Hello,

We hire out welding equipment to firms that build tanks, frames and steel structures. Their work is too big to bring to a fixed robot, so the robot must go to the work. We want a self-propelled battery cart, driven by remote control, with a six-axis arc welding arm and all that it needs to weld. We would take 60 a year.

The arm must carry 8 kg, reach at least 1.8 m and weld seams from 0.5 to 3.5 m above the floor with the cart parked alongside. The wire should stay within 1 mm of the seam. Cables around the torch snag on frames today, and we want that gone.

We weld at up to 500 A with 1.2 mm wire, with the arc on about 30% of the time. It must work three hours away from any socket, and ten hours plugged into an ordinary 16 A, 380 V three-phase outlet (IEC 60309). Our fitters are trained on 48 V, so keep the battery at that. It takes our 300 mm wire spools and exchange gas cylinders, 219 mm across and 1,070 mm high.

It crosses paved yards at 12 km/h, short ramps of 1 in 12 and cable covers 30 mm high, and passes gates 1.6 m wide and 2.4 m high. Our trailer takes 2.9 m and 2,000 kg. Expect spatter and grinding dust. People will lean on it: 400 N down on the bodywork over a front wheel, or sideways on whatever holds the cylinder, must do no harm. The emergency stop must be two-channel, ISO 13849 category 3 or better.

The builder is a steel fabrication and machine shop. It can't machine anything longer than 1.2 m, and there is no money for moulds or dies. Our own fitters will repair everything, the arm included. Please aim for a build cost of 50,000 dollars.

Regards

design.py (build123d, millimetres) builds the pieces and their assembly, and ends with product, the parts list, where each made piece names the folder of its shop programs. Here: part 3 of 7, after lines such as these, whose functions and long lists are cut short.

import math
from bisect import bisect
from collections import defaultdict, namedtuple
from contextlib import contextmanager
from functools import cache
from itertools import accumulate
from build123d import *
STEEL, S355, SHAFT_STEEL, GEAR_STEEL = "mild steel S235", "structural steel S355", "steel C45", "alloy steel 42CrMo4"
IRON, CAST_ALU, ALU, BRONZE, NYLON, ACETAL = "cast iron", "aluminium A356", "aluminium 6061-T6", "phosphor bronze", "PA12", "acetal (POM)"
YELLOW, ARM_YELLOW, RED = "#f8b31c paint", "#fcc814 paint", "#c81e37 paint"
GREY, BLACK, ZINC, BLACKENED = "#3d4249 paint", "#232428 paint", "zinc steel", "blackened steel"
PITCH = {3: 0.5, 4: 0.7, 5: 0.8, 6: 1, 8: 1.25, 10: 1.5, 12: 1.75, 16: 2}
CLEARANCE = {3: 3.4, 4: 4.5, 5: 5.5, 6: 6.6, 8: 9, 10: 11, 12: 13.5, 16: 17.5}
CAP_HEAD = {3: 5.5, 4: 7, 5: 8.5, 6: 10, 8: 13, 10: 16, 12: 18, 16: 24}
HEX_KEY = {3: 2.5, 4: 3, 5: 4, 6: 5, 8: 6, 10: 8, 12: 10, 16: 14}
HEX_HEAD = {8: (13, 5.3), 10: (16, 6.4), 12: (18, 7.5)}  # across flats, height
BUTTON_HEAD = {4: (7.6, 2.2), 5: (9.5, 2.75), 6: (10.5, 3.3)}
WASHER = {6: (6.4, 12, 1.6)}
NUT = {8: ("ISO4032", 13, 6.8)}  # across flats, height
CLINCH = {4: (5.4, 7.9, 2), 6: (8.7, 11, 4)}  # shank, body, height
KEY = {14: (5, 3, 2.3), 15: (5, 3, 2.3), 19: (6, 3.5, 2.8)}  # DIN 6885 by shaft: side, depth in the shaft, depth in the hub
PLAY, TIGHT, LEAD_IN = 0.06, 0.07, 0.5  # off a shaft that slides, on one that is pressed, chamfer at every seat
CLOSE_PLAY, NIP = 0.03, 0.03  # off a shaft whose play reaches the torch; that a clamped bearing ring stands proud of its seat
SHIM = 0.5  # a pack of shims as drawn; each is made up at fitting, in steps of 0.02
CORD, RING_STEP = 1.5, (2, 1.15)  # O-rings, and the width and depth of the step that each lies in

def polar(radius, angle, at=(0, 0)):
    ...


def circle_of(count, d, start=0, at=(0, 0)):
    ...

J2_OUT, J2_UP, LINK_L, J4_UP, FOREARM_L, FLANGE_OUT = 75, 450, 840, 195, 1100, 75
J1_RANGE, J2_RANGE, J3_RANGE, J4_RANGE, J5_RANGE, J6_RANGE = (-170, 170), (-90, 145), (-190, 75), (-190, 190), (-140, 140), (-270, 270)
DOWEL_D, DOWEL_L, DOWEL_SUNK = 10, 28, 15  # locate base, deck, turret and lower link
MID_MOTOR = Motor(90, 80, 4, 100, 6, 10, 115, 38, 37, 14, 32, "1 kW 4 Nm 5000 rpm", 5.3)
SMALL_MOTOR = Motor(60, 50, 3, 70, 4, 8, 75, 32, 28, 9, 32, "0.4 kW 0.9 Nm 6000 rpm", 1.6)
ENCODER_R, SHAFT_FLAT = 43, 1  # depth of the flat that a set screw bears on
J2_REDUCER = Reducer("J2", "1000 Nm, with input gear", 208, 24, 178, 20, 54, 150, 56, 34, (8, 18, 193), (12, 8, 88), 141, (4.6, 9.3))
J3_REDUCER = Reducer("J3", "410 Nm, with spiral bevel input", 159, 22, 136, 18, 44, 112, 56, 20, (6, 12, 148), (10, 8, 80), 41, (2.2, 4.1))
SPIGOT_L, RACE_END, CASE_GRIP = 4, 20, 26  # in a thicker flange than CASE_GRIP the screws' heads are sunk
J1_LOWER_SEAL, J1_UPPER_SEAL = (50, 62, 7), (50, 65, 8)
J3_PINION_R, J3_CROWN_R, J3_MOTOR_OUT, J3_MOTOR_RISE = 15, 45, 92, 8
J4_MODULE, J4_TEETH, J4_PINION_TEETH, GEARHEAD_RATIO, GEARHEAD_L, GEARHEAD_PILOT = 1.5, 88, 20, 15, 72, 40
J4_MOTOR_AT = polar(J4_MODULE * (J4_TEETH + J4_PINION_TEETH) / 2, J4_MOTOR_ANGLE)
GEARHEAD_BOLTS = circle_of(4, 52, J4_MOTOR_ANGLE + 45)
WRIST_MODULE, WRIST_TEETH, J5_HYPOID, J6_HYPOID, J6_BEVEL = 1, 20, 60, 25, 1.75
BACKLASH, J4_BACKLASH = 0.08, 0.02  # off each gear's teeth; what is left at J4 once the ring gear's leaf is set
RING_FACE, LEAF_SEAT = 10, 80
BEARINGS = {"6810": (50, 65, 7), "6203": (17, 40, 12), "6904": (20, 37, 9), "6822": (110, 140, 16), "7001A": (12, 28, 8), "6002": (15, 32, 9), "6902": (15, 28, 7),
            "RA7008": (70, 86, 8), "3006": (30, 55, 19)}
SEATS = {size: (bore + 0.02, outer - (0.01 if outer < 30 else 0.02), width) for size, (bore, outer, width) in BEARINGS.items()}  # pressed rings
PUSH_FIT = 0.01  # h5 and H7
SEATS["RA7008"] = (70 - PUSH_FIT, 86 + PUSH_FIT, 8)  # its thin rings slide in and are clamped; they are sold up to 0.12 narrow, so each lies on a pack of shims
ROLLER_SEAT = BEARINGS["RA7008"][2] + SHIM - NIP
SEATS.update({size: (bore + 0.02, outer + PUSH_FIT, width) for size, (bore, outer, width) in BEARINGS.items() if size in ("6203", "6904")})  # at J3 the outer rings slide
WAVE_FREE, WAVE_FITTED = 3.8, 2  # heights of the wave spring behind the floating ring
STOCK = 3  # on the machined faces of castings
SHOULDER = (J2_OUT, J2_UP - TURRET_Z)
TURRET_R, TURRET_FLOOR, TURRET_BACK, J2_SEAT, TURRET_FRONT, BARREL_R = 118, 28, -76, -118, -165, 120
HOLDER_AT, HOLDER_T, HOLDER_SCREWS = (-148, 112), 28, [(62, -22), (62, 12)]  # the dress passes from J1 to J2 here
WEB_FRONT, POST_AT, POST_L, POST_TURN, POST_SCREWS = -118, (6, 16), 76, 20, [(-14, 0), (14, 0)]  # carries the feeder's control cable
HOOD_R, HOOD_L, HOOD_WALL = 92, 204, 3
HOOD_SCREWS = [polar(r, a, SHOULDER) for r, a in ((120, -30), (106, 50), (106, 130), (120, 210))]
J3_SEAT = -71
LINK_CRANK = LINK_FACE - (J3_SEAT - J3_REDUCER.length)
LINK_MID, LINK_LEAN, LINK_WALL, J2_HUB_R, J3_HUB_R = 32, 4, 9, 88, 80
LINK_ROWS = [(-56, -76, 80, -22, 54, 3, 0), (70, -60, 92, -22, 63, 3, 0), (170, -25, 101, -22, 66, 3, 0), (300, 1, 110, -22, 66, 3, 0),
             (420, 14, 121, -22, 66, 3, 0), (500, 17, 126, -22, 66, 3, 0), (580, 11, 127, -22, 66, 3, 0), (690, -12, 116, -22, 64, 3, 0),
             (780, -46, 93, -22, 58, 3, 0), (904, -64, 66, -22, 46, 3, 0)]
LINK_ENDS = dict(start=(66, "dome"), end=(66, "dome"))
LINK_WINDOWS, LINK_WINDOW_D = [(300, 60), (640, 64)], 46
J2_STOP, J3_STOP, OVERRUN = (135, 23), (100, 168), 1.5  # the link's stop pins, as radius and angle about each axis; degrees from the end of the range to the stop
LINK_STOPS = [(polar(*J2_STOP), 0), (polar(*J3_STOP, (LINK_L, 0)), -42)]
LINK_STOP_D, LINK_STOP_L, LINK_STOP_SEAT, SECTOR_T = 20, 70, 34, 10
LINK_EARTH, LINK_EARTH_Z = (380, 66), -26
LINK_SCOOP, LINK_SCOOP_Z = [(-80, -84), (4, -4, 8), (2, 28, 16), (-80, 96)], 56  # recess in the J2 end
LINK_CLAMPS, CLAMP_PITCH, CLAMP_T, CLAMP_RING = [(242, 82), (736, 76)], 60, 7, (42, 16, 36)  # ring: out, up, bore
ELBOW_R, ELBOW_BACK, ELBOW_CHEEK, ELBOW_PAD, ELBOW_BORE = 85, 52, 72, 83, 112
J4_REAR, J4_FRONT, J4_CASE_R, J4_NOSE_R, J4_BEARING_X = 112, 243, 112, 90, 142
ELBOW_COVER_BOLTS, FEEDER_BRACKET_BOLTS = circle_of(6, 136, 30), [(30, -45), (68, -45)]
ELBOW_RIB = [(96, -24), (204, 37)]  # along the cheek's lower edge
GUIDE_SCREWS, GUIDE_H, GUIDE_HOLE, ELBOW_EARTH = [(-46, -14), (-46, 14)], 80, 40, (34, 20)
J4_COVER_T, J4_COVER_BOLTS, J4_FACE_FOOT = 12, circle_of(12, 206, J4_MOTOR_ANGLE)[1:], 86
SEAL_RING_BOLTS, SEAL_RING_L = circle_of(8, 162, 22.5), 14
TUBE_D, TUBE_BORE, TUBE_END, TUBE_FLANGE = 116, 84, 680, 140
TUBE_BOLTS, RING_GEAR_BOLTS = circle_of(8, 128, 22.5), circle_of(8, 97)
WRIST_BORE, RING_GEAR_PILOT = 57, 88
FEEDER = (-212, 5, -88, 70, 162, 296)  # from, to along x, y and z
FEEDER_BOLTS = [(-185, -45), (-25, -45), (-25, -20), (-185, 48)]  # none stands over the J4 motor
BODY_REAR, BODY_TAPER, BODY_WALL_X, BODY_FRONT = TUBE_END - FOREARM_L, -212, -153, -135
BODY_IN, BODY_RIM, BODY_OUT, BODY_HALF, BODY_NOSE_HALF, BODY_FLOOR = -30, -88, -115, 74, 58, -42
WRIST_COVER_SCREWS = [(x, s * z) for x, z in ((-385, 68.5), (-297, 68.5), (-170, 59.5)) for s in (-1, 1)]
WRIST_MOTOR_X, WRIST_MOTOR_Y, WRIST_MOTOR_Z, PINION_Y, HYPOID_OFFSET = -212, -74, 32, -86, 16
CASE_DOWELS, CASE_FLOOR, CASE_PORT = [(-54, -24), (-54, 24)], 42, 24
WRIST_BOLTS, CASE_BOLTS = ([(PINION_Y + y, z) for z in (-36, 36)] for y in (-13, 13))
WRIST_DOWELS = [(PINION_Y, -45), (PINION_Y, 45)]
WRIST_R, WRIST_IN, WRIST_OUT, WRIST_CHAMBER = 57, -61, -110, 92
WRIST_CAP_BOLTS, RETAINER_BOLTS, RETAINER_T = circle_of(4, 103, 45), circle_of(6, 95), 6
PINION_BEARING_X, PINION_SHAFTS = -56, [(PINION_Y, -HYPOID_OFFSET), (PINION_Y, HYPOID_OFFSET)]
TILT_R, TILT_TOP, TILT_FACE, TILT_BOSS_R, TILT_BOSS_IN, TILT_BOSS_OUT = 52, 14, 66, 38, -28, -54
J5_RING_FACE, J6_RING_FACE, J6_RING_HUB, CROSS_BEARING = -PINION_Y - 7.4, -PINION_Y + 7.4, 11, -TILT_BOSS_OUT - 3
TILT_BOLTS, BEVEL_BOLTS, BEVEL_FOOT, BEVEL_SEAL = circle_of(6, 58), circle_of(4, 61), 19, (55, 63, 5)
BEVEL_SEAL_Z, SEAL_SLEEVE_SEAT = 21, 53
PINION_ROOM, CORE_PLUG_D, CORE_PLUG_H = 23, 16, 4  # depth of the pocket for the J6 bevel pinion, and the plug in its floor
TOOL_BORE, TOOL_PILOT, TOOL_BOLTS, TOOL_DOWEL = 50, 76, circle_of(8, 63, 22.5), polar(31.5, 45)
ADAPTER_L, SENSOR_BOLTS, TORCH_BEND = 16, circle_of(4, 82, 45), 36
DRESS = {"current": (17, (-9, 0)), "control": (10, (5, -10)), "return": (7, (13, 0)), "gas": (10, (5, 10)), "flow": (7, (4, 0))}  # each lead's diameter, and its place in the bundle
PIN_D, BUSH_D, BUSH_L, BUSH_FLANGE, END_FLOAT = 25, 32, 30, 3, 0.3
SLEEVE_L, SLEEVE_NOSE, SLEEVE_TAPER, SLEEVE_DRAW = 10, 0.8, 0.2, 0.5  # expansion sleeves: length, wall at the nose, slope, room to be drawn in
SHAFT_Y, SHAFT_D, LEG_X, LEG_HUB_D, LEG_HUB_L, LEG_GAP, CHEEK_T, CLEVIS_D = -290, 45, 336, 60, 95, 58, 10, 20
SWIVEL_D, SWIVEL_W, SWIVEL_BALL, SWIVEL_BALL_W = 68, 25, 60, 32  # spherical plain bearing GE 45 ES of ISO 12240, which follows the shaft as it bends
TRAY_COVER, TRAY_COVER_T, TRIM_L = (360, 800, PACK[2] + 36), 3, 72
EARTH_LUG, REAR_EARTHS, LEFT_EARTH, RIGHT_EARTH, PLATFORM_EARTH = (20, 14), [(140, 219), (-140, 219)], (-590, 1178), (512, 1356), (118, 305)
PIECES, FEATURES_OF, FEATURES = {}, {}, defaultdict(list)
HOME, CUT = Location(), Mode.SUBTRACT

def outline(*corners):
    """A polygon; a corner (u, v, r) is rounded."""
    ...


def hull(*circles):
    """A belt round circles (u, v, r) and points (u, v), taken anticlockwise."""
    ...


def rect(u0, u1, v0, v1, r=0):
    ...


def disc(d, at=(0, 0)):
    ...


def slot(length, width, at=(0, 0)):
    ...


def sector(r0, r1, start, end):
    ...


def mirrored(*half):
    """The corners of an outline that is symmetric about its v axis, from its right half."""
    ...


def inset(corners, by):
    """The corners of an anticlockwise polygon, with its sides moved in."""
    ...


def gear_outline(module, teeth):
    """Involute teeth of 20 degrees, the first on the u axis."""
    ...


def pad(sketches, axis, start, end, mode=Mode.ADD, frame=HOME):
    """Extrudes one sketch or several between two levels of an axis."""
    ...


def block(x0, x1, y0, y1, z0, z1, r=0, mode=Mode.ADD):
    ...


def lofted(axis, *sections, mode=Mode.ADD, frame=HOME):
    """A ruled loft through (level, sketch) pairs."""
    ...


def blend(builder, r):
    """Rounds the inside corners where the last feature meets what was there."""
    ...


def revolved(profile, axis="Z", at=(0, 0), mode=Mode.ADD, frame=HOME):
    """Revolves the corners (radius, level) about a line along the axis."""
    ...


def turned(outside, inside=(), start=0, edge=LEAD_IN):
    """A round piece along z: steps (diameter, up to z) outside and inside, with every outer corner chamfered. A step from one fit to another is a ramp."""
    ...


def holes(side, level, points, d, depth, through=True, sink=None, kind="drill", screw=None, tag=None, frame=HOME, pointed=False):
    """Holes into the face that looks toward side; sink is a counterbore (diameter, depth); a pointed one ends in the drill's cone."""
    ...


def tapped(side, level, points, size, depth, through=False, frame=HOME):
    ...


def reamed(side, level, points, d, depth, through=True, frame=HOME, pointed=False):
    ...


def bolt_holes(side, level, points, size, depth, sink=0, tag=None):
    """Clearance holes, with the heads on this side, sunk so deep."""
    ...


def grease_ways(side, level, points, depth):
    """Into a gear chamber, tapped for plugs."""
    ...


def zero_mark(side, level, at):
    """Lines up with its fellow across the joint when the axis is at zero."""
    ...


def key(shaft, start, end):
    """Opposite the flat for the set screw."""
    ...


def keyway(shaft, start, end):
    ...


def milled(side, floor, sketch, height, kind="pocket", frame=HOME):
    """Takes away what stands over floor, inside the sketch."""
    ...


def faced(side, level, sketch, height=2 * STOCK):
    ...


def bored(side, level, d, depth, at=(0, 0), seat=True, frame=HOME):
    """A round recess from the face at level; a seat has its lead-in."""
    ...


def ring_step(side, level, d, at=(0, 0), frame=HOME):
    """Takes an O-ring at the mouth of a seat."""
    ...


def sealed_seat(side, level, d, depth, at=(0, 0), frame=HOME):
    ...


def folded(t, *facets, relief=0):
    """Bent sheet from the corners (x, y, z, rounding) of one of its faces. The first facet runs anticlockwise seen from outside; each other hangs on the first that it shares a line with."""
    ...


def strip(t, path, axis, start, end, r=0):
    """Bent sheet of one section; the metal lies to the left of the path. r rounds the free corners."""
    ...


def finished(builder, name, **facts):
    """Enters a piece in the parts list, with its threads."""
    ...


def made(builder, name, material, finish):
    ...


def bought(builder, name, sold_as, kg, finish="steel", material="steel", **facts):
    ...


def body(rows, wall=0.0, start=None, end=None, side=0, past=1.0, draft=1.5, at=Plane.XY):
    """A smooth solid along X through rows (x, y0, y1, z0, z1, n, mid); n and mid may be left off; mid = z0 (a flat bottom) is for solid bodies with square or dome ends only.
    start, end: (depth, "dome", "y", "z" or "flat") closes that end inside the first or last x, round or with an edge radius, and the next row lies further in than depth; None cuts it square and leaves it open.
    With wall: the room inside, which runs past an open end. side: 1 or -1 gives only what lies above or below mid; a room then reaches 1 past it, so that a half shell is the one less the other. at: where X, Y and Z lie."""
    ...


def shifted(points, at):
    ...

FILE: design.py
@cache
def make_shoulder_ring():
    """Closes the turret's barrel over the screws of the J2 reducer. It is bonded in with sealant; two screws jack it out."""
    with BuildPart() as p:
        turned([(J2_REDUCER.flange + 5 - 0.25, 10)], [(J2_REDUCER.pilot - 1, 10)])
        tapped("+Z", 10, circle_of(2, J2_REDUCER.case_bolts[2]), 5, 10, through=True)
    return made(p, "Shoulder ring", ALU, ARM_YELLOW)


@cache
def make_shoulder_hood():
    """Covers the J2 motor; from the motor face on the J2 axis."""
    low = TURRET_FLOOR + 8 - SHOULDER[1]
    arch = lambda r, foot: hull((0, 0, r), (-r, foot), (r, foot))
    with BuildPart() as p:
        pad(arch(HOOD_R, low), "Y", 0, HOOD_L)
        fillet([e for e in p.edges().group_by(Axis.Y)[-1] if e.center().Z > low + 1], 16)
        offset(amount=-HOOD_WALL, openings=[p.faces().sort_by(Axis.Y)[0], p.faces().sort_by(Axis.Z)[0]])
        pad((arch(HOOD_R + 22, low) - arch(HOOD_R - 1, low - 1)).face(), "Y", 0, 4)
        pad(rect(30, 150, low - 20, 10, 16), "X", -HOOD_R - 1, -HOOD_R + 8, CUT)  # the harness leaves here
        bolt_holes("+Y", 4, [(x - SHOULDER[0], z - SHOULDER[1]) for x, z in HOOD_SCREWS], 5, 4)
    return made(p, "Shoulder hood", NYLON, ARM_YELLOW)


# ================================================================ arm: lower link
LINK_PARTING = Plane(Pos(0, 0, LINK_MID) * Rot(0, LINK_LEAN, 0))


def link_mid(x):
    return LINK_MID - x * math.tan(math.radians(LINK_LEAN))


def clamp_level(x):
    return round(link_mid(x)) + 70


@cache
def link_hubs():
    """The two hubs, drafted both ways from the parting."""
    with BuildPart() as p:
        for x, r, depth in ((0, J2_HUB_R, 42), (LINK_L / math.cos(math.radians(LINK_LEAN)), J3_HUB_R, 40)):
            revolved([(0, -depth), (r - 2, -depth), (r, 0), (r - 1, 9, 7), (0, 12)], at=(x, 0), frame=LINK_PARTING.location)
    return p.part


def link_scoop(wall=0):
    lofted("Z", *((LINK_SCOOP_Z + up - wall, outline(*inset(LINK_SCOOP, -wall - up / 10))) for up in (0, 60)), mode=CUT)


@cache
def lower_link_casting():
    with BuildPart() as p:
        add(body(LINK_ROWS, at=LINK_PARTING, **LINK_ENDS))
        add(link_hubs())
        blend(p, 8)
        for x, y in LINK_CLAMPS:
            for u in (x - CLAMP_PITCH / 2, x + CLAMP_PITCH / 2):
                top = clamp_level(x) + 2
                revolved([(0, top - 46), (13, top - 46), (8.5, top), (0, top)], at=(u, y))
                blend(p, 4)
        for at, z in LINK_STOPS:
            revolved([(0, z - STOCK), (18, z - STOCK), (22, z + 8), (0, z + 8)], at=at)
        revolved([(0, LINK_EARTH_Z - STOCK), (11, LINK_EARTH_Z - STOCK), (15, LINK_EARTH_Z + 14), (0, LINK_EARTH_Z + 14)], at=LINK_EARTH)
        link_scoop()
    return p.part


@cache
def lower_link_core(reach=0):
    """The room inside, with its prints through the two cable windows."""
    with BuildPart() as p:
        add(body(LINK_ROWS, LINK_WALL, at=LINK_PARTING, **LINK_ENDS))
        link_scoop(LINK_WALL)
        for x, r in ((0, 62), (LINK_L, 58)):  # metal under the reducers' bolts
            revolved([(0, link_mid(x) - 40), (r + 8, link_mid(x) - 40), (r, link_mid(x) + 3), (0, link_mid(x) + 3)], at=(x, 0), mode=CUT)
        revolved([(0, 0), (14, 0), (11, DOWEL_SUNK + 10, 4), (0, DOWEL_SUNK + 10)], at=out_dowel(J2_REDUCER)[0], mode=CUT)
        for at, z in LINK_STOPS:  # and round the stop pins
            revolved([(0, z), (22, z), (18, z + LINK_STOP_SEAT + 13, 6), (0, z + LINK_STOP_SEAT + 13)], at=at, mode=CUT)
        for x, y, d in [(*at, LINK_WINDOW_D) for at in LINK_WINDOWS] + [(2, 0, 44), (LINK_L + 4, 0, 44)]:
            revolved([(0, -44 - reach), (d / 2 - 2, -44 - reach), (d / 2, 0), (d / 2 - 1, 14), (0, 14)], at=(x, y), frame=LINK_PARTING.location)
    return p.part

@cache
def make_lower_link():
    with BuildPart() as p:
        add(lower_link_casting())
        add(lower_link_core(25), mode=CUT)
        for x, z, r, reducer in ((0, 0, J2_HUB_R, J2_REDUCER), (LINK_L, LINK_CRANK, J3_HUB_R, J3_REDUCER)):
            faced("-Z", z, disc(2 * r + 10, (x, 0)), 18)
            bored("-Z", z, reducer.spigot, SPIGOT_L + 1, (x, 0))
            tapped("-Z", z, out_bolts(reducer, (x, 0)), reducer.out_bolts[0], 23)
            reamed("-Z", z, out_dowel(reducer, (x, 0)), DOWEL_D, DOWEL_SUNK, through=False, pointed=True)
        for at, z in LINK_STOPS:
            bored("-Z", z - 18, 40, 18, at, seat=False)
            reamed("-Z", z, [at], LINK_STOP_D, LINK_STOP_SEAT + LEAD_IN, through=False, pointed=True)
        bored("-Z", LINK_EARTH_Z - STOCK, 30, STOCK, LINK_EARTH, seat=False)
        tapped("-Z", LINK_EARTH_Z, [LINK_EARTH], 8, 11)
        for x, y in LINK_CLAMPS:
            faced("+Z", clamp_level(x), rect(x - 42, x + 42, y - 12, y + 12), STOCK)
            tapped("+Z", clamp_level(x), [(x - CLAMP_PITCH / 2, y), (x + CLAMP_PITCH / 2, y)], 6, 11)
    return made(p, "Lower link", CAST_ALU, ARM_YELLOW)


@cache
def make_cable_clamp():
    out, up, bore = CLAMP_RING
    with BuildPart() as p:
        pad(slot(CLAMP_PITCH + 18, 18), "Z", 0, CLAMP_T)
        pad(hull((-9, 0), (out, up - 16, bore / 2 + 5), (-9, 12)), "X", -14, 14)
        block(-20, 20, -12, out - bore / 2 - 5, -40, 0, mode=CUT)
        pad(disc(bore, (out, up - 16)), "X", -14, 14, CUT)
        bolt_holes("+Z", CLAMP_T, [(-CLAMP_PITCH / 2, 0), (CLAMP_PITCH / 2, 0)], 6, CLAMP_T)
    return made(p, "Cable clamp", NYLON, "black plastic")


@cache
def make_dress_holder():
    """On the back of the turret, between the dress's loops for J1 and J2."""
    bore = CLAMP_RING[2]
    with BuildPart() as p:
        pad(hull((0, 0, bore / 2 + 8), *((*at, 11) for at in HOLDER_SCREWS)), "Y", 0, HOLDER_T)
        pad(disc(bore), "Y", 0, HOLDER_T, CUT)
        fillet(p.edges(Select.LAST).filter_by(GeomType.CIRCLE), 4)
        bolt_holes("+Y", HOLDER_T, HOLDER_SCREWS, 6, HOLDER_T)
    return made(p, "Dress holder", NYLON, "black plastic")


@cache
def make_cable_post():
    """Holds the feeder's control cable in front of the shoulder."""
    turn = Rot(0, 0, POST_TURN)
    with BuildPart() as p:
        pad(slot(42, 20), "Z", 0, CLAMP_T)
        pad(hull((-7, 0), (7, 0), (0, POST_L, 10)), "X", -6, 6, frame=turn)
        pad(disc(11, (0, POST_L)), "X", -6, 6, CUT, turn)
        bolt_holes("+Z", CLAMP_T, POST_SCREWS, 6, CLAMP_T)
    return made(p, "Cable post", NYLON, "black plastic")


# ================================================================ arm: elbow and forearm
J3_MOTOR_FRAME = Rot(0, -J3_MOTOR_RISE, 0)


@cache
def elbow_casting():
    """Parted on the plane of the arm."""
    web = [(-30, 0), (38, -72), (226, 34, 30), (238, 160), (116, 160), (116, ELBOW_PAD - 5), (90, ELBOW_PAD - 5), (80, ELBOW_PAD + 5), (-30, ELBOW_PAD + 5, 8)]
    with BuildPart() as p:
        lofted("Y", *((side * y, outline(*inset(web, by))) for side, y, by in
                      ((-1, ELBOW_CHEEK - 2, 6), (-1, ELBOW_CHEEK - 7, 2), (1, 0, 0), (1, ELBOW_CHEEK - 7, 2), (1, ELBOW_CHEEK - 2, 6))))
        revolved([(0, J3_SEAT - STOCK), (ELBOW_R - 2, J3_SEAT - STOCK), (ELBOW_R, 0), (ELBOW_R - 2, ELBOW_BACK + STOCK), (0, ELBOW_BACK + STOCK)], "Y")
        revolved([(0, ELBOW_BACK + STOCK), (77, ELBOW_BACK + STOCK), (78, ELBOW_CHEEK), (0, ELBOW_CHEEK)], "Y", mode=CUT)
        with BuildPart():  # gear case of J4, with drafted stock on both ends
            revolved([(0, J4_REAR - 6), (J4_CASE_R, J4_REAR - 6), (J4_CASE_R, 182, 40), (J4_NOSE_R - 2, J4_FRONT + 6), (0, J4_FRONT + 6)], "X", (0, J4_UP))
            pad(outline((J4_REAR - 2, -115), (J4_FRONT + 2, -115), (J4_FRONT + 5, 0), (J4_FRONT + 2, 115), (J4_REAR - 2, 115), (J4_REAR - 5, 0)), "Z", 0, 320, Mode.INTERSECT)
            pad(outline((0, -115), (J4_REAR + 4, -115), (J4_REAR + 1, 0), (J4_REAR + 4, 115), (0, 115)), "Z", 0, J4_FACE_FOOT, CUT)
        blend(p, 2.5)
        lofted("Y", (3 - ELBOW_CHEEK, hull(*((*at, 6) for at in ELBOW_RIB))), (-ELBOW_CHEEK - 1, hull(*((*at, 3) for at in ELBOW_RIB))))
    return p.part


@cache
def elbow_cores(reach=0):
    """The gear case of J4, and the room for the J3 motor between the cheeks with its bevel chamber."""
    with BuildPart() as gears:
        revolved([(0, J4_REAR - 6 - reach), (88, J4_REAR - 6 - reach), (88, 134, 4), (62, 134), (62, 168), (92, 168, 6), (92, 184, 10), (80, 217, 6), (62, 217),
                  (62, J4_FRONT + 6 + reach), (0, J4_FRONT + 6 + reach)], "X", (0, J4_UP))
    with BuildPart() as motor:
        room = [(J3_MOTOR_OUT + 2, -90), (290, -90), (290, 66), (190, 66, 20), (130, 52, 20), (J3_MOTOR_OUT + 2, 52, 6)]
        lofted("Y", (-64, outline(*inset(room, 1.5))), (0, outline(*room)), (64, outline(*inset(room, 1.5))), frame=J3_MOTOR_FRAME)
    with BuildPart() as bevels:
        revolved([(0, J3_SEAT - 4 - reach), (51, J3_SEAT - 4 - reach), (53.5, 0), (51, ELBOW_BACK + 4 + reach), (0, ELBOW_BACK + 4 + reach)], "Y")
        lofted("Y", *((y, hull((20, -30, r), (58, -14, r), (50, 54, r), (0, 54, r))) for y, r in ((-36, 16), (0, 17), (34, 16))))
    return gears.part, motor.part, bevels.part


@cache
def make_elbow():
    size, count, d = J3_REDUCER.case_bolts
    _, outer, width = SEATS["6822"]
    axis = (0, J4_UP)
    with BuildPart() as p:
        add(elbow_casting())
        add(list(elbow_cores(25)), mode=CUT)
        faced("-Y", J3_SEAT, disc(2 * ELBOW_R), STOCK)
        sealed_seat("-Y", J3_SEAT, J3_REDUCER.pilot, J3_REDUCER.back + 1)
        bored("-Y", J3_SEAT + J3_REDUCER.back + 1, ELBOW_BORE + 2, 74, seat=False)
        tapped("-Y", J3_SEAT, circle_of(count, d, 180 / count), size, 15)
        bored("+Y", ELBOW_CHEEK, 2 * ELBOW_R, ELBOW_CHEEK - ELBOW_BACK, seat=False)
        sealed_seat("+Y", ELBOW_BACK, ELBOW_BORE, 31)
        tapped("+Y", ELBOW_BACK, ELBOW_COVER_BOLTS, 6, 14)
        milled("+X", J3_MOTOR_OUT, rect(-47, 47, -47, 47, 12), 8, frame=J3_MOTOR_FRAME)
        sealed_seat("+X", J3_MOTOR_OUT, MID_MOTOR.pilot, MID_MOTOR.pilot_l + 1, frame=J3_MOTOR_FRAME)
        holes("+X", J3_MOTOR_OUT - MID_MOTOR.pilot_l - 1, [(0, 0)], 36, 36, frame=J3_MOTOR_FRAME)
        tapped("+X", J3_MOTOR_OUT, motor_bolts(MID_MOTOR), MID_MOTOR.bolt, 12, frame=J3_MOTOR_FRAME)
        faced("+X", J4_FRONT, disc(2 * J4_NOSE_R + 4, axis))
        bored("+X", J4_FRONT, outer, width, axis)
        bored("+X", J4_FRONT - width, outer - 8, 11, axis, seat=False)
        tapped("+X", J4_FRONT, [(y, J4_UP + z) for y, z in SEAL_RING_BOLTS], 4, 10)
        faced("-X", J4_REAR, rect(-125, 125, J4_FACE_FOOT - 0.5, 320))
        bored("-X", J4_REAR, 184, 6, axis, seat=False)
        bored("-X", J4_REAR, 40, 29, (J4_MOTOR_AT[0], J4_UP + J4_MOTOR_AT[1]), seat=False)
        bored("-X", 132, outer + 8, J4_BEARING_X - 132, axis, seat=False)
        bored("-X", J4_BEARING_X, outer, width + SHIM, axis)
        bored("-X", J4_BEARING_X + width + SHIM, outer - 8, 11, axis, seat=False)
        for y, z in shifted(J4_COVER_BOLTS, axis):
            holes("-X", J4_REAR, [(y, z)], 5, 12, through=False, kind="tap", tag="long reach" if z < ELBOW_PAD + 25 else None)
        faced("+Z", ELBOW_PAD, rect(-60, 86, -100, 100))
        tapped("+Z", ELBOW_PAD, FEEDER_BRACKET_BOLTS, 8, 17)
    return made(p, "Elbow", CAST_ALU, ARM_YELLOW)


@cache
def make_elbow_cover():
    _, outer, width = SEATS["6203"]
    with BuildPart() as p:
        turned([(ELBOW_BORE - PLAY, 0), (156, 8)], [(outer, width + SHIM - 16), (outer - 6, -1), (0, 8)], start=-16)
        bolt_holes("+Z", 8, ELBOW_COVER_BOLTS, 6, 8)
        grease_ways("+Z", 8, circle_of(2, 84, 90), 24)
        tapped("+Z", 8, GUIDE_SCREWS, 5, 11)
        tapped("+Z", 8, [ELBOW_EARTH], 8, 11)
    return made(p, "Elbow cover", ALU, ARM_YELLOW)


@cache
def make_harness_guide():
    """Holds the harness on the J3 axis, so that its loop from the lower link twists and keeps its length"""
    with BuildPart() as p:
        strip(3, [(32, GUIDE_H), (-34, GUIDE_H), (-34, 3), (-54, 3)], "Y", -28, 28, r=5)
        holes("+Z", GUIDE_H, [(0, 0)], GUIDE_HOLE, 3)
        bolt_holes("+Z", 3, GUIDE_SCREWS, 5, 3, tag="drilled")
    return made(p, "Harness guide", STEEL, BLACK)


def sector_bolts():
    _, count, d = J3_REDUCER.case_bolts
    bolts = circle_of(count, d, 180 / count)
    return bolts[-1:] + bolts[:3]


@cache
def make_stop_sector():
    """Hard stop of J3: lies under four of the reducer's screws, and the link's pin meets either end."""
    r, angle = J3_STOP
    clear, bore = math.degrees(math.asin(LINK_STOP_D / 2 / r)) + OVERRUN, J3_REDUCER.pilot / 2 - 0.7
    with BuildPart() as p:
        pad(sector(bore, r + 8, angle + J3_RANGE[1] - 270 + clear, angle + J3_RANGE[0] + 90 - clear), "Z", 0, SECTOR_T)
        pad(sector(bore, ELBOW_R, -26, 86), "Z", 0, SECTOR_T)
        bolt_holes("+Z", SECTOR_T, sector_bolts(), J3_REDUCER.case_bolts[0], SECTOR_T, tag="drilled")
        tapped("+Z", SECTOR_T, [polar(r - 4, a) for a in (-10, 10)], 8, SECTOR_T, through=True)  # for a cable clip
    return made(p, "Stop sector", S355, ARM_YELLOW)


@cache
def make_gear_case_cover():
    """Closes the rear of the J4 gear case and carries the gearhead. Like seal ring and wrist cover, it is bedded in liquid gasket."""
    with BuildPart() as p:
        turned([(2 * J4_CASE_R - 2, 0), (184 - 0.2, 3)], [(80, -4), (68, 3)], start=-J4_COVER_T, edge=1)
        sealed_seat("-Z", -J4_COVER_T, GEARHEAD_PILOT, J4_COVER_T + 3.5, J4_MOTOR_AT)
        bolt_holes("-Z", -J4_COVER_T, J4_COVER_BOLTS, 5, J4_COVER_T, sink=2)
        bolt_holes("+Z", 3, [(J4_MOTOR_AT[0] + u, J4_MOTOR_AT[1] + v) for u, v in GEARHEAD_BOLTS], 4, J4_COVER_T + 3, sink=7.5, tag="gearhead")
        grease_ways("-Z", -J4_COVER_T, [polar(76, a) for a in (20, 160)], J4_COVER_T + 3)
        grease_ways("-Z", -J4_COVER_T, RING_GEAR_BOLTS[2:3], J4_COVER_T + 3)  # a key reaches each of the leaf's screws here as J4 is turned
    return made(p, "Gear case cover", ALU, ARM_YELLOW)


@cache
def make_seal_ring():
    with BuildPart() as p:
        turned([(172, 5), (150, SEAL_RING_L)], [(132, 3), (140, SEAL_RING_L)])
        bolt_holes("+Z", 5, SEAL_RING_BOLTS, 4, 5)
        zero_mark("+Y", 75, (0, SEAL_RING_L - 4))
    return made(p, "Seal ring", ALU, BLACK)


@cache
def make_forearm_tube():
    """From its rear end. Only the front bearing is pressed on; the rear one slides, and the ring gear preloads the pair through a shim.
    It is hard anodised but for its seats; the lip seal's track is then polished, and kept free of paint."""
    collar, length = J4_FRONT - J4_BEARING_X, TUBE_END - J4_BEARING_X
    with BuildPart() as p:
        turned([(BEARINGS["6822"][0] - PUSH_FIT, collar - SEATS["6822"][2]), (SEATS["6822"][0], collar), (TUBE_D, length - 10), (TUBE_FLANGE, length), (100 - PLAY, length + 3)], [(RING_GEAR_PILOT, 5), (TUBE_BORE, length + 3)])
        tapped("-Z", 0, RING_GEAR_BOLTS, 5, 13)
        zero_mark("+Y", TUBE_D / 2, (0, collar + SEAL_RING_L + 4))
        for side in (-1, 1):
            bolt_holes("-Z", length - 10, [at for at in TUBE_BOLTS if at[0] * side > 0], 5, 10, tag=side)
    return made(p, "Forearm tube", ALU, ARM_YELLOW)


def toothed(module, teeth, start, end):
    pad((disc(module * (teeth + 4)) - gear_outline(module, teeth)).face(), "Z", start, end, CUT)
    FEATURES["teeth"] = dict(module=module, teeth=teeth, backlash=BACKLASH, **{"from": start, "to": end})


@cache
def make_ring_gear():
    back = -4 - RING_FACE
    with BuildPart() as p:
        turned([(65, back - RING_FACE), (LEAF_SEAT - CLOSE_PLAY, back), (J4_MODULE * (J4_TEETH + 2), -4), (118, 0), (RING_GEAR_PILOT - CLOSE_PLAY, 4)], [(WRIST_BORE, 4)], start=-44)
        toothed(J4_MODULE, J4_TEETH, back, -4)
        holes("-Z", back, RING_GEAR_BOLTS, CLEARANCE[5], -back)
    return made(p, "Ring gear", GEAR_STEEL, "steel")


@cache
def make_ring_gear_leaf():
    """The other half of a split gear: it is turned on the ring gear until it bears on the pinion's other flanks, and then clamped by the eight screws."""
    with BuildPart() as p:
        turned([(J4_MODULE * (J4_TEETH + 2), RING_FACE)], [(LEAF_SEAT, RING_FACE)])
        toothed(J4_MODULE, J4_TEETH, 0, RING_FACE)
        bolt_holes("-Z", 0, RING_GEAR_BOLTS, 5, RING_FACE, sink=4)
    return made(p, "Ring gear leaf", GEAR_STEEL, "steel")


@cache
def make_forearm_pinion():
    face = 2 * RING_FACE + 1
    with BuildPart() as p:
        turned([(25, 0), (J4_MODULE * (J4_PINION_TEETH + 2), face)], [(14, face)], start=-12)
        toothed(J4_MODULE, J4_PINION_TEETH, 0, face)
        keyway(14, -12, face)
        tapped("+X", 12.5, [(0, -4.5)], 5, 7, through=True)
    return made(p, "Forearm pinion", GEAR_STEEL, "steel")


@cache
def make_feeder_bracket():
    x0, x1, _, y1, top, _ = FEEDER
    side = -70
    with BuildPart() as p:
        folded(4, [(x0 - 10, side, ELBOW_PAD), (88, side, ELBOW_PAD), (88, side, ELBOW_PAD + 16), (x1, side, top - 16), (x1, side, top), (x0 - 10, side, top)],
               [(x0 - 10, side, ELBOW_PAD), (88, side, ELBOW_PAD), (88, -8, ELBOW_PAD, 6), (x0 - 10, -8, ELBOW_PAD, 6)],
               [(x0 - 10, side, top), (x1, side, top), (x1, y1 - 8, top, 6), (x0 - 10, y1 - 8, top, 6)])
        bolt_holes("+Z", ELBOW_PAD + 4, FEEDER_BRACKET_BOLTS, 8, 4)
        bolt_holes("-Z", top - 4, FEEDER_BOLTS, 6, 4, tag="feeder")
        holes("+Z", ELBOW_PAD + 4, FEEDER_BOLTS[:3], 13, 4)  # for their screws and driver
    return made(p, "Feeder bracket", STEEL, BLACK)


# ================================================================ arm: wrist
def wrist_section(half, by=0):
    """Across the forearm's motor box, as (y, z): drafted both ways from its middle, with the outer edges bevelled."""
    upper = [(BODY_IN - 2, half, 8), (BODY_OUT + 16, half, 10), (BODY_OUT + 1.5, half - 9, 8)]
    return outline(*inset([(BODY_IN, 0), *upper, (BODY_OUT, 0), *((y, -z, r) for y, z, r in reversed(upper))], by))


@cache
def wrist_skin():
    with BuildPart() as p:
        lofted("X", (BODY_REAR + 10, wrist_section(BODY_HALF)), (BODY_TAPER, wrist_section(BODY_HALF)), (BODY_FRONT + 5, wrist_section(BODY_NOSE_HALF)))
        pad(outline((BODY_REAR + 13, -80), (BODY_FRONT + 2, -80), (BODY_FRONT + 4, 0), (BODY_FRONT + 2, 80), (BODY_REAR + 13, 80), (BODY_REAR + 11, 0)), "Y", -130, 0, Mode.INTERSECT)
    return p.part


@cache
def wrist_body_casting():
    x = BODY_REAR
    with BuildPart() as p:
        revolved([(0, x - 5), (TUBE_FLANGE / 2, x - 5), (TUBE_FLANGE / 2, x + 17, 3), (TUBE_D / 2, x + 20, 4), (TUBE_D / 2 - 3, x + 62, 10), (0, x + 66)], "X")
        pad(outline((x - 2, -80), (0, -80), (0, 80), (x - 2, 80), (x - 4, 0)), "Y", -80, 80, Mode.INTERSECT)
        add(wrist_skin())
    return p.part


@cache
def wrist_body_core(reach=0):
    """The motors' trough, open to the side, and the way from it into the forearm's bore."""
    room = [(BODY_REAR + 22, -64.5, 6), (BODY_TAPER + 8, -64.5), (BODY_WALL_X - 2, -50, 6), (BODY_WALL_X - 2, 50, 6), (BODY_TAPER + 8, 64.5), (BODY_REAR + 22, 64.5, 6)]
    with BuildPart() as p:
        lofted("Y", (BODY_OUT - 1 - reach, outline(*room)), (BODY_FLOOR + 1, outline(*inset(room, 1))))
        block(WRIST_MOTOR_X - 1, BODY_FRONT, BODY_FLOOR - 2, 0, -70, 70, mode=CUT)  # floor under the motor plate
        revolved([(0, BODY_REAR - 5 - reach), (42, BODY_REAR - 5 - reach), (42, BODY_REAR + 52, 6), (WRIST_BORE / 2, BODY_REAR + 52), (WRIST_BORE / 2, BODY_REAR + 70), (0, BODY_REAR + 70)], "X")
        pad(rect(BODY_REAR + 26, BODY_REAR + 50, -22, 22, 6), "Y", -50, -20)
    return p.part


@cache
def make_wrist_body():
    with BuildPart() as p:
        add(wrist_body_casting())
        add(wrist_body_core(25), mode=CUT)
        milled("-Y", BODY_RIM, rect(BODY_REAR - 30, BODY_WALL_X, -110, 110), BODY_RIM - BODY_OUT + 1, "step")
        milled("-Y", BODY_FLOOR, outline((WRIST_MOTOR_X - 16, -64.5, 9), (BODY_TAPER + 14, -64.5, 9), (BODY_WALL_X, -49, 9), (BODY_WALL_X, 49, 9),
                                         (BODY_TAPER + 14, 64.5, 9), (WRIST_MOTOR_X - 16, 64.5, 9)), BODY_FLOOR - BODY_RIM)
        tapped("-Y", BODY_RIM, WRIST_COVER_SCREWS, 4, 10)
        faced("-X", BODY_REAR, disc(TUBE_FLANGE + 4), 5)
        bored("-X", BODY_REAR, 100, 4)
        tapped("-X", BODY_REAR, TUBE_BOLTS, 5, 12)
        faced("+X", BODY_FRONT, rect(BODY_OUT - 2, BODY_IN + 2, -64, 64), 5)
        holes("+X", BODY_FRONT, PINION_SHAFTS, 22, BODY_FRONT - BODY_WALL_X)
        reamed("+X", BODY_FRONT, CASE_DOWELS, 5, BODY_FRONT - BODY_WALL_X)
        reamed("+X", BODY_FRONT, WRIST_DOWELS, 5, 8, through=False)
        bolt_holes("+X", BODY_FRONT, WRIST_BOLTS, 6, BODY_FRONT - BODY_WALL_X)
        holes("+X", BODY_FRONT, CASE_BOLTS, CLEARANCE[6], BODY_FRONT - BODY_WALL_X)
    return made(p, "Wrist body", CAST_ALU, ARM_YELLOW)


@cache
def make_wrist_cover():
    """The side of the motor box, cut from the same skin."""
    with BuildPart() as p:
        add(wrist_skin())
        block(BODY_REAR, BODY_WALL_X - 0.5, BODY_OUT - 1, BODY_RIM, -80, 80, mode=Mode.INTERSECT)
        pad(outline((BODY_REAR + 17, -63.5, 4), (BODY_TAPER + 13, -63.5), (BODY_WALL_X, -49), (BODY_WALL_X, 49), (BODY_TAPER + 13, 63.5), (BODY_REAR + 17, 63.5, 4)),
            "Y", WRIST_MOTOR_Y - 31, BODY_RIM, CUT)
        bolt_holes("-Y", BODY_OUT, WRIST_COVER_SCREWS, 4, BODY_RIM - BODY_OUT, sink=15)
    return made(p, "Wrist cover", NYLON, ARM_YELLOW)


def motor_plate_outline():
    length = BODY_WALL_X - WRIST_MOTOR_X
    half = [(0, 62), (12, 62), (length - 7, 49), (length, 41)]
    return outline(*((x, -z) for x, z in half), *half[::-1])


@cache
def make_motor_plate():
    """Carries both wrist motors and encloses their spur gears; x from their flanges. O-rings seal it to the motors and to the wrist body,
    which is bedded on the wrist housing in liquid gasket: spur gears, pinion bearings and hypoids lie in one closed bath of grease."""
    length, top = BODY_WALL_X - WRIST_MOTOR_X, WRIST_MOTOR_Y - SMALL_MOTOR.frame / 2
    with BuildPart() as p:
        pad(motor_plate_outline(), "Y", top, BODY_FLOOR - 1)
        for z in (-WRIST_MOTOR_Z, WRIST_MOTOR_Z):
            sealed_seat("-X", 0, SMALL_MOTOR.pilot, 4, (WRIST_MOTOR_Y, z))
            bored("-X", 4, 30, CASE_FLOOR - 4, (WRIST_MOTOR_Y, z), seat=False)
            tapped("-X", 0, motor_bolts(SMALL_MOTOR, (WRIST_MOTOR_Y, z)), SMALL_MOTOR.bolt, 10)
            grease_ways("-Y", top, [(14, z)], 16)
        for at in PINION_SHAFTS:
            ring_step("+X", length, CASE_PORT, at)
            bored("+X", length - RING_STEP[1], CASE_PORT, 36, at, seat=False)
        for at in WRIST_BOLTS:  # room for their heads
            bored("+X", length, 13, 7, at, seat=False)
        reamed("+X", length, CASE_DOWELS, 5, 8, through=False)
        bolt_holes("+X", length, CASE_BOLTS, 6, length - CASE_FLOOR)
    return made(p, "Motor plate", ALU, "aluminium")


def spacer(name, bore, length):
    with BuildPart() as p:
        turned([(bore + 4, length)], [(bore + 0.2, length)], edge=0.3)
    return made(p, name, SHAFT_STEEL, "steel")


@cache
def make_pinion_spacer():
    """Between the inner rings of a hypoid pinion's bearings."""
    bore, _, width = BEARINGS["7001A"]
    return spacer("Pinion spacer", bore, PINION_BEARING_X - BODY_FRONT - 2 * (width + SHIM))


@cache
def make_cross_shaft_spacer():
    """The J6 hypoid ring is pressed home against it."""
    bore, _, width = BEARINGS["6002"]
    return spacer("Cross shaft spacer", bore, J6_RING_FACE - J6_RING_HUB - SHIM - CROSS_BEARING - width)


def gear_shim(name, bore, bolts):
    """Under a ring gear; its thickness is picked at fitting to set the backlash."""
    with BuildPart() as p:
        pad((disc(75) - disc(bore + 0.2)).face(), "Z", 0, SHIM)
        holes("+Z", SHIM, bolts, CLEARANCE[4], SHIM)
    return made(p, name, "stainless steel 304", "stainless steel")


@cache
def make_hypoid_shim():
    return gear_shim("Hypoid shim", 44, TILT_BOLTS)


@cache
def make_bevel_shim():
    return gear_shim("Bevel shim", 54, BEVEL_BOLTS)


@cache
def make_wrist_gear():
    with BuildPart() as p:
        turned([(17, 0), (WRIST_MODULE * (WRIST_TEETH + 2), 10)], [(SMALL_MOTOR.shaft, 10)], start=-10, edge=0.3)
        toothed(WRIST_MODULE, WRIST_TEETH, 0, 10)
        tapped("+X", 8.5, [(0, -5)], 4, 5, through=True)
    return made(p, "Wrist gear", GEAR_STEEL, "steel")


def wrist_housing_outline():
    neck = [(BODY_FRONT, -55), (-100, -46, 60), (-20, -46), (-20, 46), (-100, 46, 60), (BODY_FRONT, 55)]
    with BuildSketch(mode=Mode.PRIVATE) as s:
        add(outline(*neck))
        Circle(WRIST_R)
        fillet([v for v in s.vertices() if -40 < v.X < -25], 24)
    return s.face()


@cache
def make_wrist_housing():
    _, outer, width = SEATS["RA7008"]
    with BuildPart() as p:
        pad(wrist_housing_outline(), "Y", WRIST_OUT, WRIST_IN)
        sealed_seat("-Y", WRIST_OUT, WRIST_CHAMBER, WRIST_IN - WRIST_OUT - width - SHIM - 2)
        tapped("-Y", WRIST_OUT, WRIST_CAP_BOLTS, 4, 10)
        bored("+Y", WRIST_IN, outer, ROLLER_SEAT)
        bored("+Y", WRIST_IN - ROLLER_SEAT, outer - 5, 3, seat=False)
        tapped("+Y", WRIST_IN, RETAINER_BOLTS, 3, 6)
        reamed("-X", BODY_FRONT, PINION_SHAFTS, BEARINGS["7001A"][1], PINION_BEARING_X - BODY_FRONT, through=False)
        holes("-X", PINION_BEARING_X, PINION_SHAFTS, 21, 20)
        zero_mark("+Z", WRIST_R, (0, WRIST_IN - 4))
        tapped("-X", BODY_FRONT, WRIST_BOLTS + CASE_BOLTS, 6, 17)
        reamed("-X", BODY_FRONT, WRIST_DOWELS, 5, 9, through=False)
    return made(p, "Wrist housing", ALU, GREY)


@cache
def make_wrist_cap():
    _, outer, width = SEATS["6902"]
    with BuildPart() as p:
        turned([(WRIST_CHAMBER - PLAY, 0), (2 * WRIST_R, 7)], [(outer, width - 4), (outer - 4, 4), (0, 7)], start=-4, edge=1)
        bolt_holes("+Z", 7, WRIST_CAP_BOLTS, 4, 7, sink=4)
        grease_ways("+Z", 7, circle_of(2, 74, 90), 11)
    return made(p, "Wrist cap", ALU, BLACK)


@cache
def make_bearing_retainer():
    with BuildPart() as p:
        turned([(2 * TILT_R, RETAINER_T)], [(81, 2), (84, RETAINER_T)], edge=0.3)
        bolt_holes("+Z", RETAINER_T, RETAINER_BOLTS, 3, RETAINER_T, sink=3)
    return made(p, "Bearing retainer", SHAFT_STEEL, BLACKENED)


@cache
def make_tilt_hub():
    """The J5 journal, from the face of the tilting housing; the cross shaft of J6 runs in it."""
    bore, _, width = SEATS["RA7008"]
    collar = TILT_BOSS_OUT - WRIST_IN
    with BuildPart() as p:
        turned([(47 - PLAY, 0), (TOOL_PILOT, collar + width - ROLLER_SEAT), (bore, collar + width), (44 - PLAY, collar + width + 3)], [(SEATS["6002"][1], SEATS["6002"][2] - 3), (27, collar + width + 3)], start=-3)
        holes("+Z", collar + width, TILT_BOLTS, CLEARANCE[4], collar + width)
    return made(p, "Tilt hub", SHAFT_STEEL, BLACKENED)


def tilt_outline():
    return hull((-TILT_BOSS_R, TILT_BOSS_OUT), (TILT_BOSS_R, TILT_BOSS_OUT), (0, 0, TILT_R))


@cache
def make_tilting_housing():
    """From the wrist centre, z toward the tool."""
    outer, floor = SEATS["RA7008"][1], BEVEL_FOOT - 0.4
    with BuildPart() as p:
        pad(tilt_outline(), "Z", TILT_TOP, TILT_FACE)
        pad(hull((0, 0, TILT_BOSS_R), (TILT_BOSS_R, TILT_TOP), (-TILT_BOSS_R, TILT_TOP)), "Y", TILT_BOSS_OUT, TILT_BOSS_IN)
        bored("+Z", TILT_FACE, outer, ROLLER_SEAT)
        bored("+Z", TILT_FACE - ROLLER_SEAT, outer - 5, TILT_FACE - ROLLER_SEAT - floor, seat=False)
        bored("+Z", floor, SEAL_SLEEVE_SEAT, floor - TILT_TOP + 1)
        zero_mark("-X", -TILT_BOSS_R, (TILT_BOSS_OUT + 4, 0))
        zero_mark("+Y", TILT_R, (0, TILT_FACE - 4))
        tapped("+Z", TILT_FACE, RETAINER_BOLTS, 3, 6)
        bored("-Y", TILT_BOSS_OUT, 47, PINION_ROOM)
        reamed("-Y", TILT_BOSS_OUT + PINION_ROOM, [(0, 0)], CORE_PLUG_D, TILT_BOSS_IN - TILT_BOSS_OUT - PINION_ROOM)  # an anvil backs the cross shaft here while its hypoid ring is pressed on
        tapped("-Y", TILT_BOSS_OUT, TILT_BOLTS, 4, 10)
    return made(p, "Tilting housing", ALU, BLACK)


@cache
def make_seal_sleeve():
    """Lines the torch cable's way through the tilting housing; the bevel ring's lip seal runs on it."""
    top = BEVEL_SEAL_Z + BEVEL_SEAL[2] + 2
    with BuildPart() as p:
        turned([(SEAL_SLEEVE_SEAT + TIGHT, BEVEL_FOOT - 0.4), (BEVEL_SEAL[0], top)], [(TOOL_BORE, top)], start=TILT_TOP, edge=0.3)
    return made(p, "Seal sleeve", SHAFT_STEEL, BLACKENED)


@cache
def make_tool_flange():
    """Hollow tool flange: bore 50, pilot 76, eight M4 and a dowel on 63."""
    bore, _, width = SEATS["RA7008"]
    back = TILT_FACE - FLANGE_OUT
    with BuildPart() as p:
        turned([(54 - PLAY, back - width), (bore, back - width + ROLLER_SEAT), (TOOL_PILOT, 0)], [(TOOL_BORE, 0)], start=back - width - 3)
        bolt_holes("+Z", 0, BEVEL_BOLTS, 4, width - back, sink=5)
        tapped("+Z", 0, TOOL_BOLTS, 4, 8)
        reamed("+Z", 0, [TOOL_DOWEL], 4, 6, through=False)
    return made(p, "Tool flange", SHAFT_STEEL, BLACKENED)


@cache
def make_torch_adapter():
    """Insulates the torch from the arm."""
    with BuildPart() as p:
        turned([(98, ADAPTER_L)], [(TOOL_PILOT + 0.2, 0), (40, ADAPTER_L)], start=-2)
        bolt_holes("+Z", ADAPTER_L, TOOL_BOLTS, 4, ADAPTER_L, sink=6)
        tapped("+Z", ADAPTER_L, SENSOR_BOLTS, 5, 11)
        reamed("+Z", ADAPTER_L, [TOOL_DOWEL], 4, ADAPTER_L)
        zero_mark("+Y", 49, (0, 3))
    return made(p, "Torch adapter", "phenolic laminate", "black plastic")


# ================================================================ standard parts
@cache
def make_screw(standard, size, length):
    with BuildPart() as p:
        turned([(size, 0)], start=-length, edge=0)
        chamfer(p.edges().sort_by(Axis.Z)[0], min(0.12 * size, 0.6))
        if standard == "ISO4017":
            with BuildSketch():
                RegularPolygon(HEX_HEAD[size][0] / 2, 6, major_radius=False)
            extrude(amount=HEX_HEAD[size][1])
        else:
            top = {"ISO4762": size, "ISO7380": BUTTON_HEAD.get(size, (0, 0))[1], "ISO4026": 0}[standard]
            if standard == "ISO4762":
                pad(disc(CAP_HEAD[size]), "Z", 0, top)
            if standard == "ISO7380":
                r = BUTTON_HEAD[size][0] / 2
                revolved([(0, 0), (r, 0), (r, 0.3 * top), (0.5 * r, top), (0, top)])
            with BuildSketch(Plane.XY.offset(top)):
                RegularPolygon(HEX_KEY[size] / (2 if standard == "ISO4762" else 3), 6, major_radius=False)
            extrude(amount=-0.4 * size, mode=CUT)
    kind = {"ISO4762": "Cap screw", "ISO4017": "Hex bolt", "ISO7380": "Button screw", "ISO4026": "Set screw"}[standard]
    return finished(p, f"{kind} M{size}x{length}", bought=f"{standard} M{size}x{length}", finish=BLACKENED if standard in ("ISO4762", "ISO4026") else ZINC)

@cache
def make_washer(size):
    bore, outer, thick = WASHER[size]
    with BuildPart() as p:
        turned([(outer, thick)], [(bore, thick)], edge=0)
    return finished(p, f"Washer M{size}", bought=f"ISO7089 M{size}", finish=ZINC)


@cache
def make_dowel(d, length):
    with BuildPart() as p:
        turned([(d, length)], edge=d / 10)
    return finished(p, f"Dowel {d}x{length}", bought=f"ISO2338 {d}x{length}")


@cache
def make_diamond_pin():
    with BuildPart() as p:
        turned([(DOWEL_D + 0.02, DOWEL_SUNK), (DOWEL_D - PUSH_FIT, DOWEL_L)], edge=DOWEL_D / 10)  # shank p6, head g6
        pad([outline((s * 1.2, -6), (s * 8, -6), (s * 8, 6), (s * 1.2, 6), (s * 4, 0)) for s in (-1, 1)], "Z", DOWEL_SUNK, DOWEL_L, CUT)
    return bought(p, "Diamond pin", f"relieved (diamond) locating pin {DOWEL_D} x {DOWEL_L}", 0.014)


@cache
def make_shim(bore, outer):
    with BuildPart() as p:
        turned([(outer - 0.2, SHIM)], [(bore + 0.2, SHIM)], edge=0)
    return bought(p, f"Shim {bore}x{outer}", f"pack of shim rings {bore} x {outer}", p.part.volume * 7.85e-6)


@cache
def make_expansion_sleeve():
    r = PIN_D / 2
    with BuildPart() as p:
        revolved([(r - SLEEVE_NOSE, -SLEEVE_L), (r - 0.3, -SLEEVE_L), (r, 0.3 - SLEEVE_L), (r, 0), (r - SLEEVE_NOSE - SLEEVE_L * SLEEVE_TAPER, 0)])
        block(0, PIN_D, -0.5, 0.5, -SLEEVE_L, 0, mode=CUT)
    return bought(p, "Expansion sleeve", f"slit taper sleeve {PIN_D} x {SLEEVE_L} for expanding pivot pins", 0.01, ZINC)


@cache
def make_grease_nipple():
    with BuildPart() as p:
        revolved([(0, -5), (3, -5), (3, 3), (2.2, 5), (3.25, 8, 2), (1.5, 10), (0, 10)])
        with BuildSketch():
            RegularPolygon(3.5, 6, major_radius=False)
        extrude(amount=3)
    return bought(p, "Grease nipple", "grease nipple DIN 71412 A M6", 0.003, ZINC, threads=[{"male": True, "d": 6, "pitch": PITCH[6], "from": [0, 0, 0], "to": [0, 0, -5]}])


@cache
def make_bearing_nut():
    with BuildPart() as p:
        turned([(18, 4)], [(10, 4)], edge=0.3)
        with PolarLocations(9, 4):
            Box(3, 3, 10, mode=CUT)
    return bought(p, "Bearing nut", "self-locking slotted nut KM0, M10 x 0.75", 0.005, BLACKENED, threads=[{"male": False, "d": 10, "pitch": 0.75, "from": [0, 0, 0], "to": [0, 0, 4]}])


@cache
def make_hardened_pin(d, length):
    with BuildPart() as p:
        turned([(d - 0.025, length)], edge=d / 10)  # set in retaining compound
    return bought(p, f"Hardened pin {d}x{length}", f"hardened and ground pin {d} f7 x {length}", p.part.volume * 7.85e-6, BLACKENED, "bearing steel 100Cr6")


@cache
def make_coiled_pin(d, length):
    with BuildPart() as p:
        turned([(d + 0.05, length)], [(0.45 * d, length)], edge=d / 10)  # as fitted: free, it is 0.35 over
    return bought(p, f"Coiled pin {d}x{length}", f"heavy-duty coiled pin {d} x {length}, ISO 8748", p.part.volume * 7.85e-6, BLACKENED)


@cache
def make_nut(size):
    standard, flats, height = NUT[size]
    with BuildPart() as p:
        with BuildSketch():
            RegularPolygon(flats / 2, 6, major_radius=False)
            Circle(size / 2, mode=CUT)
        extrude(amount=height)
    return finished(p, f"Nut M{size}", bought=f"{standard} M{size}", finish=ZINC)


@cache
def make_clinch_nut(size):
    shank, outer, height = CLINCH[size]
    with BuildPart() as p:
        turned([(shank, 0), (outer, height)], [(size, height)], start=-0.9, edge=0)
    return finished(p, f"Clinch nut M{size}", bought=f"CLINCH M{size}", finish=ZINC)


@cache
def make_o_ring(bore):
    with BuildPart() as p:
        Torus((bore + CORD) / 2, CORD / 2)
    return finished(p, f"O-ring {bore}", bought=f"ORING {bore}x{CORD}", material="rubber NBR")


@cache
def make_grease_plug():
    with BuildPart() as p:
        turned([(6, 0)], start=-6)
        with BuildSketch():
            RegularPolygon(1.5, 6, major_radius=False)
        extrude(amount=-3, mode=CUT)
    return bought(p, "Grease plug", "screw plug M6 with thread sealant", 0.001, BLACKENED, threads=[{"male": True, "d": 6, "pitch": PITCH[6], "from": [0, 0, 0], "to": [0, 0, -6]}])


@cache
def make_core_plug():
    with BuildPart() as p:
        turned([(CORE_PLUG_D + TIGHT, CORE_PLUG_H)], [(0, 1), (CORE_PLUG_D - 2, CORE_PLUG_H)], edge=0.3)
    return bought(p, "Core plug", f"cup plug DIN 443, {CORE_PLUG_D} x {CORE_PLUG_H}, with sealant", p.part.volume * 7.85e-6, BLACKENED)


@cache
def make_grommet(hole, wall, lip=1.5):
    with BuildPart() as p:
        turned([(hole + 2 * lip, -wall / 2), (hole, wall / 2), (hole + 2 * lip, wall / 2 + 4)], [(hole - 9, wall / 2 + 4)], start=-wall / 2 - 4, edge=1)
    return bought(p, f"Grommet {hole}", f"rubber grommet for a hole of {hole} in a wall of {wall}", p.part.volume * 1.2e-6, "black rubber", "rubber NBR")


@cache
def make_edge_trim():
    with BuildPart() as p:
        pad(outline(*mirrored((1.5, 0), (1.5, -9), (3.5, -9), (3.5, 2.5, 2))), "Y", -TRIM_L / 2, TRIM_L / 2)
    return bought(p, "Edge trim", "clip-on grommet strip for sheet of 3", 0.005, "black rubber", "rubber NBR")


@cache
def make_cable_tie():
    band = lambda thick: hull(*((*at, d / 2 + thick) for name, (d, at) in DRESS.items() if name != "flow"))
    d, (x, _) = DRESS["current"]
    with BuildPart() as p:
        pad((band(1.4) - band(0)).face(), "Z", -2.4, 2.4)
        block(x - d / 2 - 6, x - d / 2 - 0.4, -4, 4, -4, 4, r=1)
    return bought(p, "Cable tie", "cable tie 4.8 x 200", 0.001, "white plastic", "PA6")


@cache
def make_earth_lug():
    with BuildPart() as p:
        pad(hull((0, 0, 8), (0, -EARTH_LUG[0], 4)), "Z", 0, 2)
        pad(disc(8, (0, -EARTH_LUG[0])), "Z", 0, EARTH_LUG[1])
        bolt_holes("+Z", 2, [(0, 0)], 8, 2)
    return bought(p, "Earth lug", "angled ring terminal M8 for 16 mm2", 0.01, ZINC, "copper")


@cache
def make_bearing_ring(size, ring):
    bore, outer, width = BEARINGS[size]
    middle, band = (bore + outer) / 2, (bore + 3 * outer) / 4
    race = lambda gap: [(middle + gap, width / 3 - gap / 4), (band + gap, 2 * width / 3 + gap / 4), (middle + gap, width)]
    with BuildPart() as p:
        turned(*(([(outer, width)], race(0.1)) if ring == "outer" else (race(-0.1), [(bore, width)])), edge=0.3)
    kind = {"RA7008": "crossed roller", "3006": "sealed double-row angular contact ball", "6810": "sealed ball", "7001A": "30 degree angular contact ball"}.get(size, "ball")
    return bought(p, f"Bearing {size} {ring} ring", f"{kind} bearing {size}, {bore} x {outer} x {width}", p.part.volume * 6.2e-6)


@cache
def make_swivel_ring(ring):
    with BuildPart() as p:
        if ring == "outer":
            turned([(SWIVEL_D, SWIVEL_W / 2)], start=-SWIVEL_W / 2, edge=1)
            Sphere(SWIVEL_BALL / 2, mode=CUT)
        else:
            turned([(SWIVEL_D, SWIVEL_BALL_W / 2)], [(SHAFT_D, SWIVEL_BALL_W / 2)], start=-SWIVEL_BALL_W / 2)
            Sphere((SWIVEL_BALL - PLAY) / 2, mode=Mode.INTERSECT)
    return bought(p, f"Shaft bearing {ring} ring", f"sealed spherical plain bearing GE 45 ES-2RS, {SHAFT_D} x {SWIVEL_D} x {SWIVEL_BALL_W}", p.part.volume * 7.85e-6, BLACKENED)


@cache
def make_wave_spring():
    outer, thick = BEARINGS["6904"][1], 0.45
    rise = WAVE_FITTED + 0.3 - thick
    wave = lambda d: Edge.make_spline([Vector(*polar(d / 2, a), rise * math.sin(math.radians(1.5 * a)) ** 2) for a in range(0, 360, 10)], periodic=True, parameters=list(range(37)))
    with BuildPart() as p:
        add(Solid.extrude(Face.make_surface_from_curves(wave(outer - 7), wave(outer - 0.4)), (0, 0, thick)))
    return bought(p, "Wave spring", f"wave spring washer for a bearing of {outer}, {WAVE_FREE} high when free, 60 N at {WAVE_FITTED}", p.part.volume * 7.85e-6, BLACKENED, flexible=True)


@cache
def make_lip_seal(bore, outer, width):
    r0, r1 = bore / 2, outer / 2
    with BuildPart() as p:
        revolved([(r0 + 1, width), (r0, 1), (r0, 0), (r0 + 1, 0), (r0 + 2, width - 1), (r1 - 1, width - 1), (r1 - 1, 0), (r1, 0), (r1, width)])
    return bought(p, f"Lip seal {bore}" + f"x{outer}" * (bore == J1_UPPER_SEAL[0]), f"radial shaft seal {bore} x {outer} x {width}", p.part.volume * 3e-6, "black rubber", "rubber NBR")


@cache
def make_eyebolt():
    with BuildPart() as p:
        turned([(8, 0), (20, 6)], start=-13)
        with Locations(Pos(0, 0, 22) * Rot(90, 0, 0)):
            Torus(14, 4)
    return bought(p, "Eyebolt", "lifting eye bolt DIN 580 M8", 0.06, ZINC, threads=[{"male": True, "d": 8, "pitch": PITCH[8], "from": [0, 0, 0], "to": [0, 0, -13]}])


# ================================================================ arm: bought drives, z from the flange toward the output
def motor_bolts(m, at=(0, 0)):
    return circle_of(4, m.bolt_circle, 45, at)


def out_bolts(reducer, at=(0, 0)):
    _, count, d = reducer.out_bolts
    return circle_of(count, d, 180 / count, at)


def out_dowel(reducer, at=(0, 0)):
    return [polar(reducer.carrier / 2 - DOWEL_D, 45, at)]


def motor_section(m):
    """The frame with its corners relieved for the screws."""
    half, corner = m.frame / 2, (m.bolt_circle / 2 - CAP_HEAD[m.bolt] / 2 - 2) * math.sqrt(2) - m.frame / 2
    return outline(*mirrored((corner, -half), (half, -corner), (half, corner), (corner, half)))


def motor_name(m):
    return f"AC servo motor, frame {m.frame}, 200 V {m.rating}, with shaft seal, 24 V brake and absolute encoder"


@cache
def make_stator(m):
    half = m.frame / 2
    with BuildPart() as p:
        pad(rect(-half, half, -half, half, m.frame / 10), "Z", -m.flange, 0)
        pad(motor_section(m), "Z", -m.stator, -m.flange)
        turned([(m.pilot - PLAY, m.pilot_l)], start=-1)
        revolved([(0, m.pilot_l), (m.shaft / 2 + 0.03, m.pilot_l), (m.shaft / 2 + 0.03, -m.flange), (0.28 * m.frame, -m.flange), (0.28 * m.frame, 10 - m.stator),
                  (m.shaft / 2 + 0.03, 10 - m.stator), (m.shaft / 2 + 0.03, -m.stator), (0, -m.stator)], mode=CUT)
        bolt_holes("-Z", -m.flange, motor_bolts(m), m.bolt, m.flange)
    return bought(p, f"Motor {m.frame} stator", motor_name(m), 0.6 * m.kg, BLACK)


@cache
def make_rotor(m):
    with BuildPart() as p:
        turned([(m.shaft, 10.1 - m.stator), (0.56 * m.frame - 1, -m.flange - 0.1), (m.shaft, m.shaft_l)], start=-m.stator - m.brake - 10)
        block(m.shaft / 2 - SHAFT_FLAT, m.shaft, -m.shaft, m.shaft, m.pilot_l + 2, m.shaft_l, mode=CUT)
        if m.shaft in KEY:
            key(m.shaft, 10, m.shaft_l - 2)
    return bought(p, f"Motor {m.frame} rotor", motor_name(m), 0.2 * m.kg)
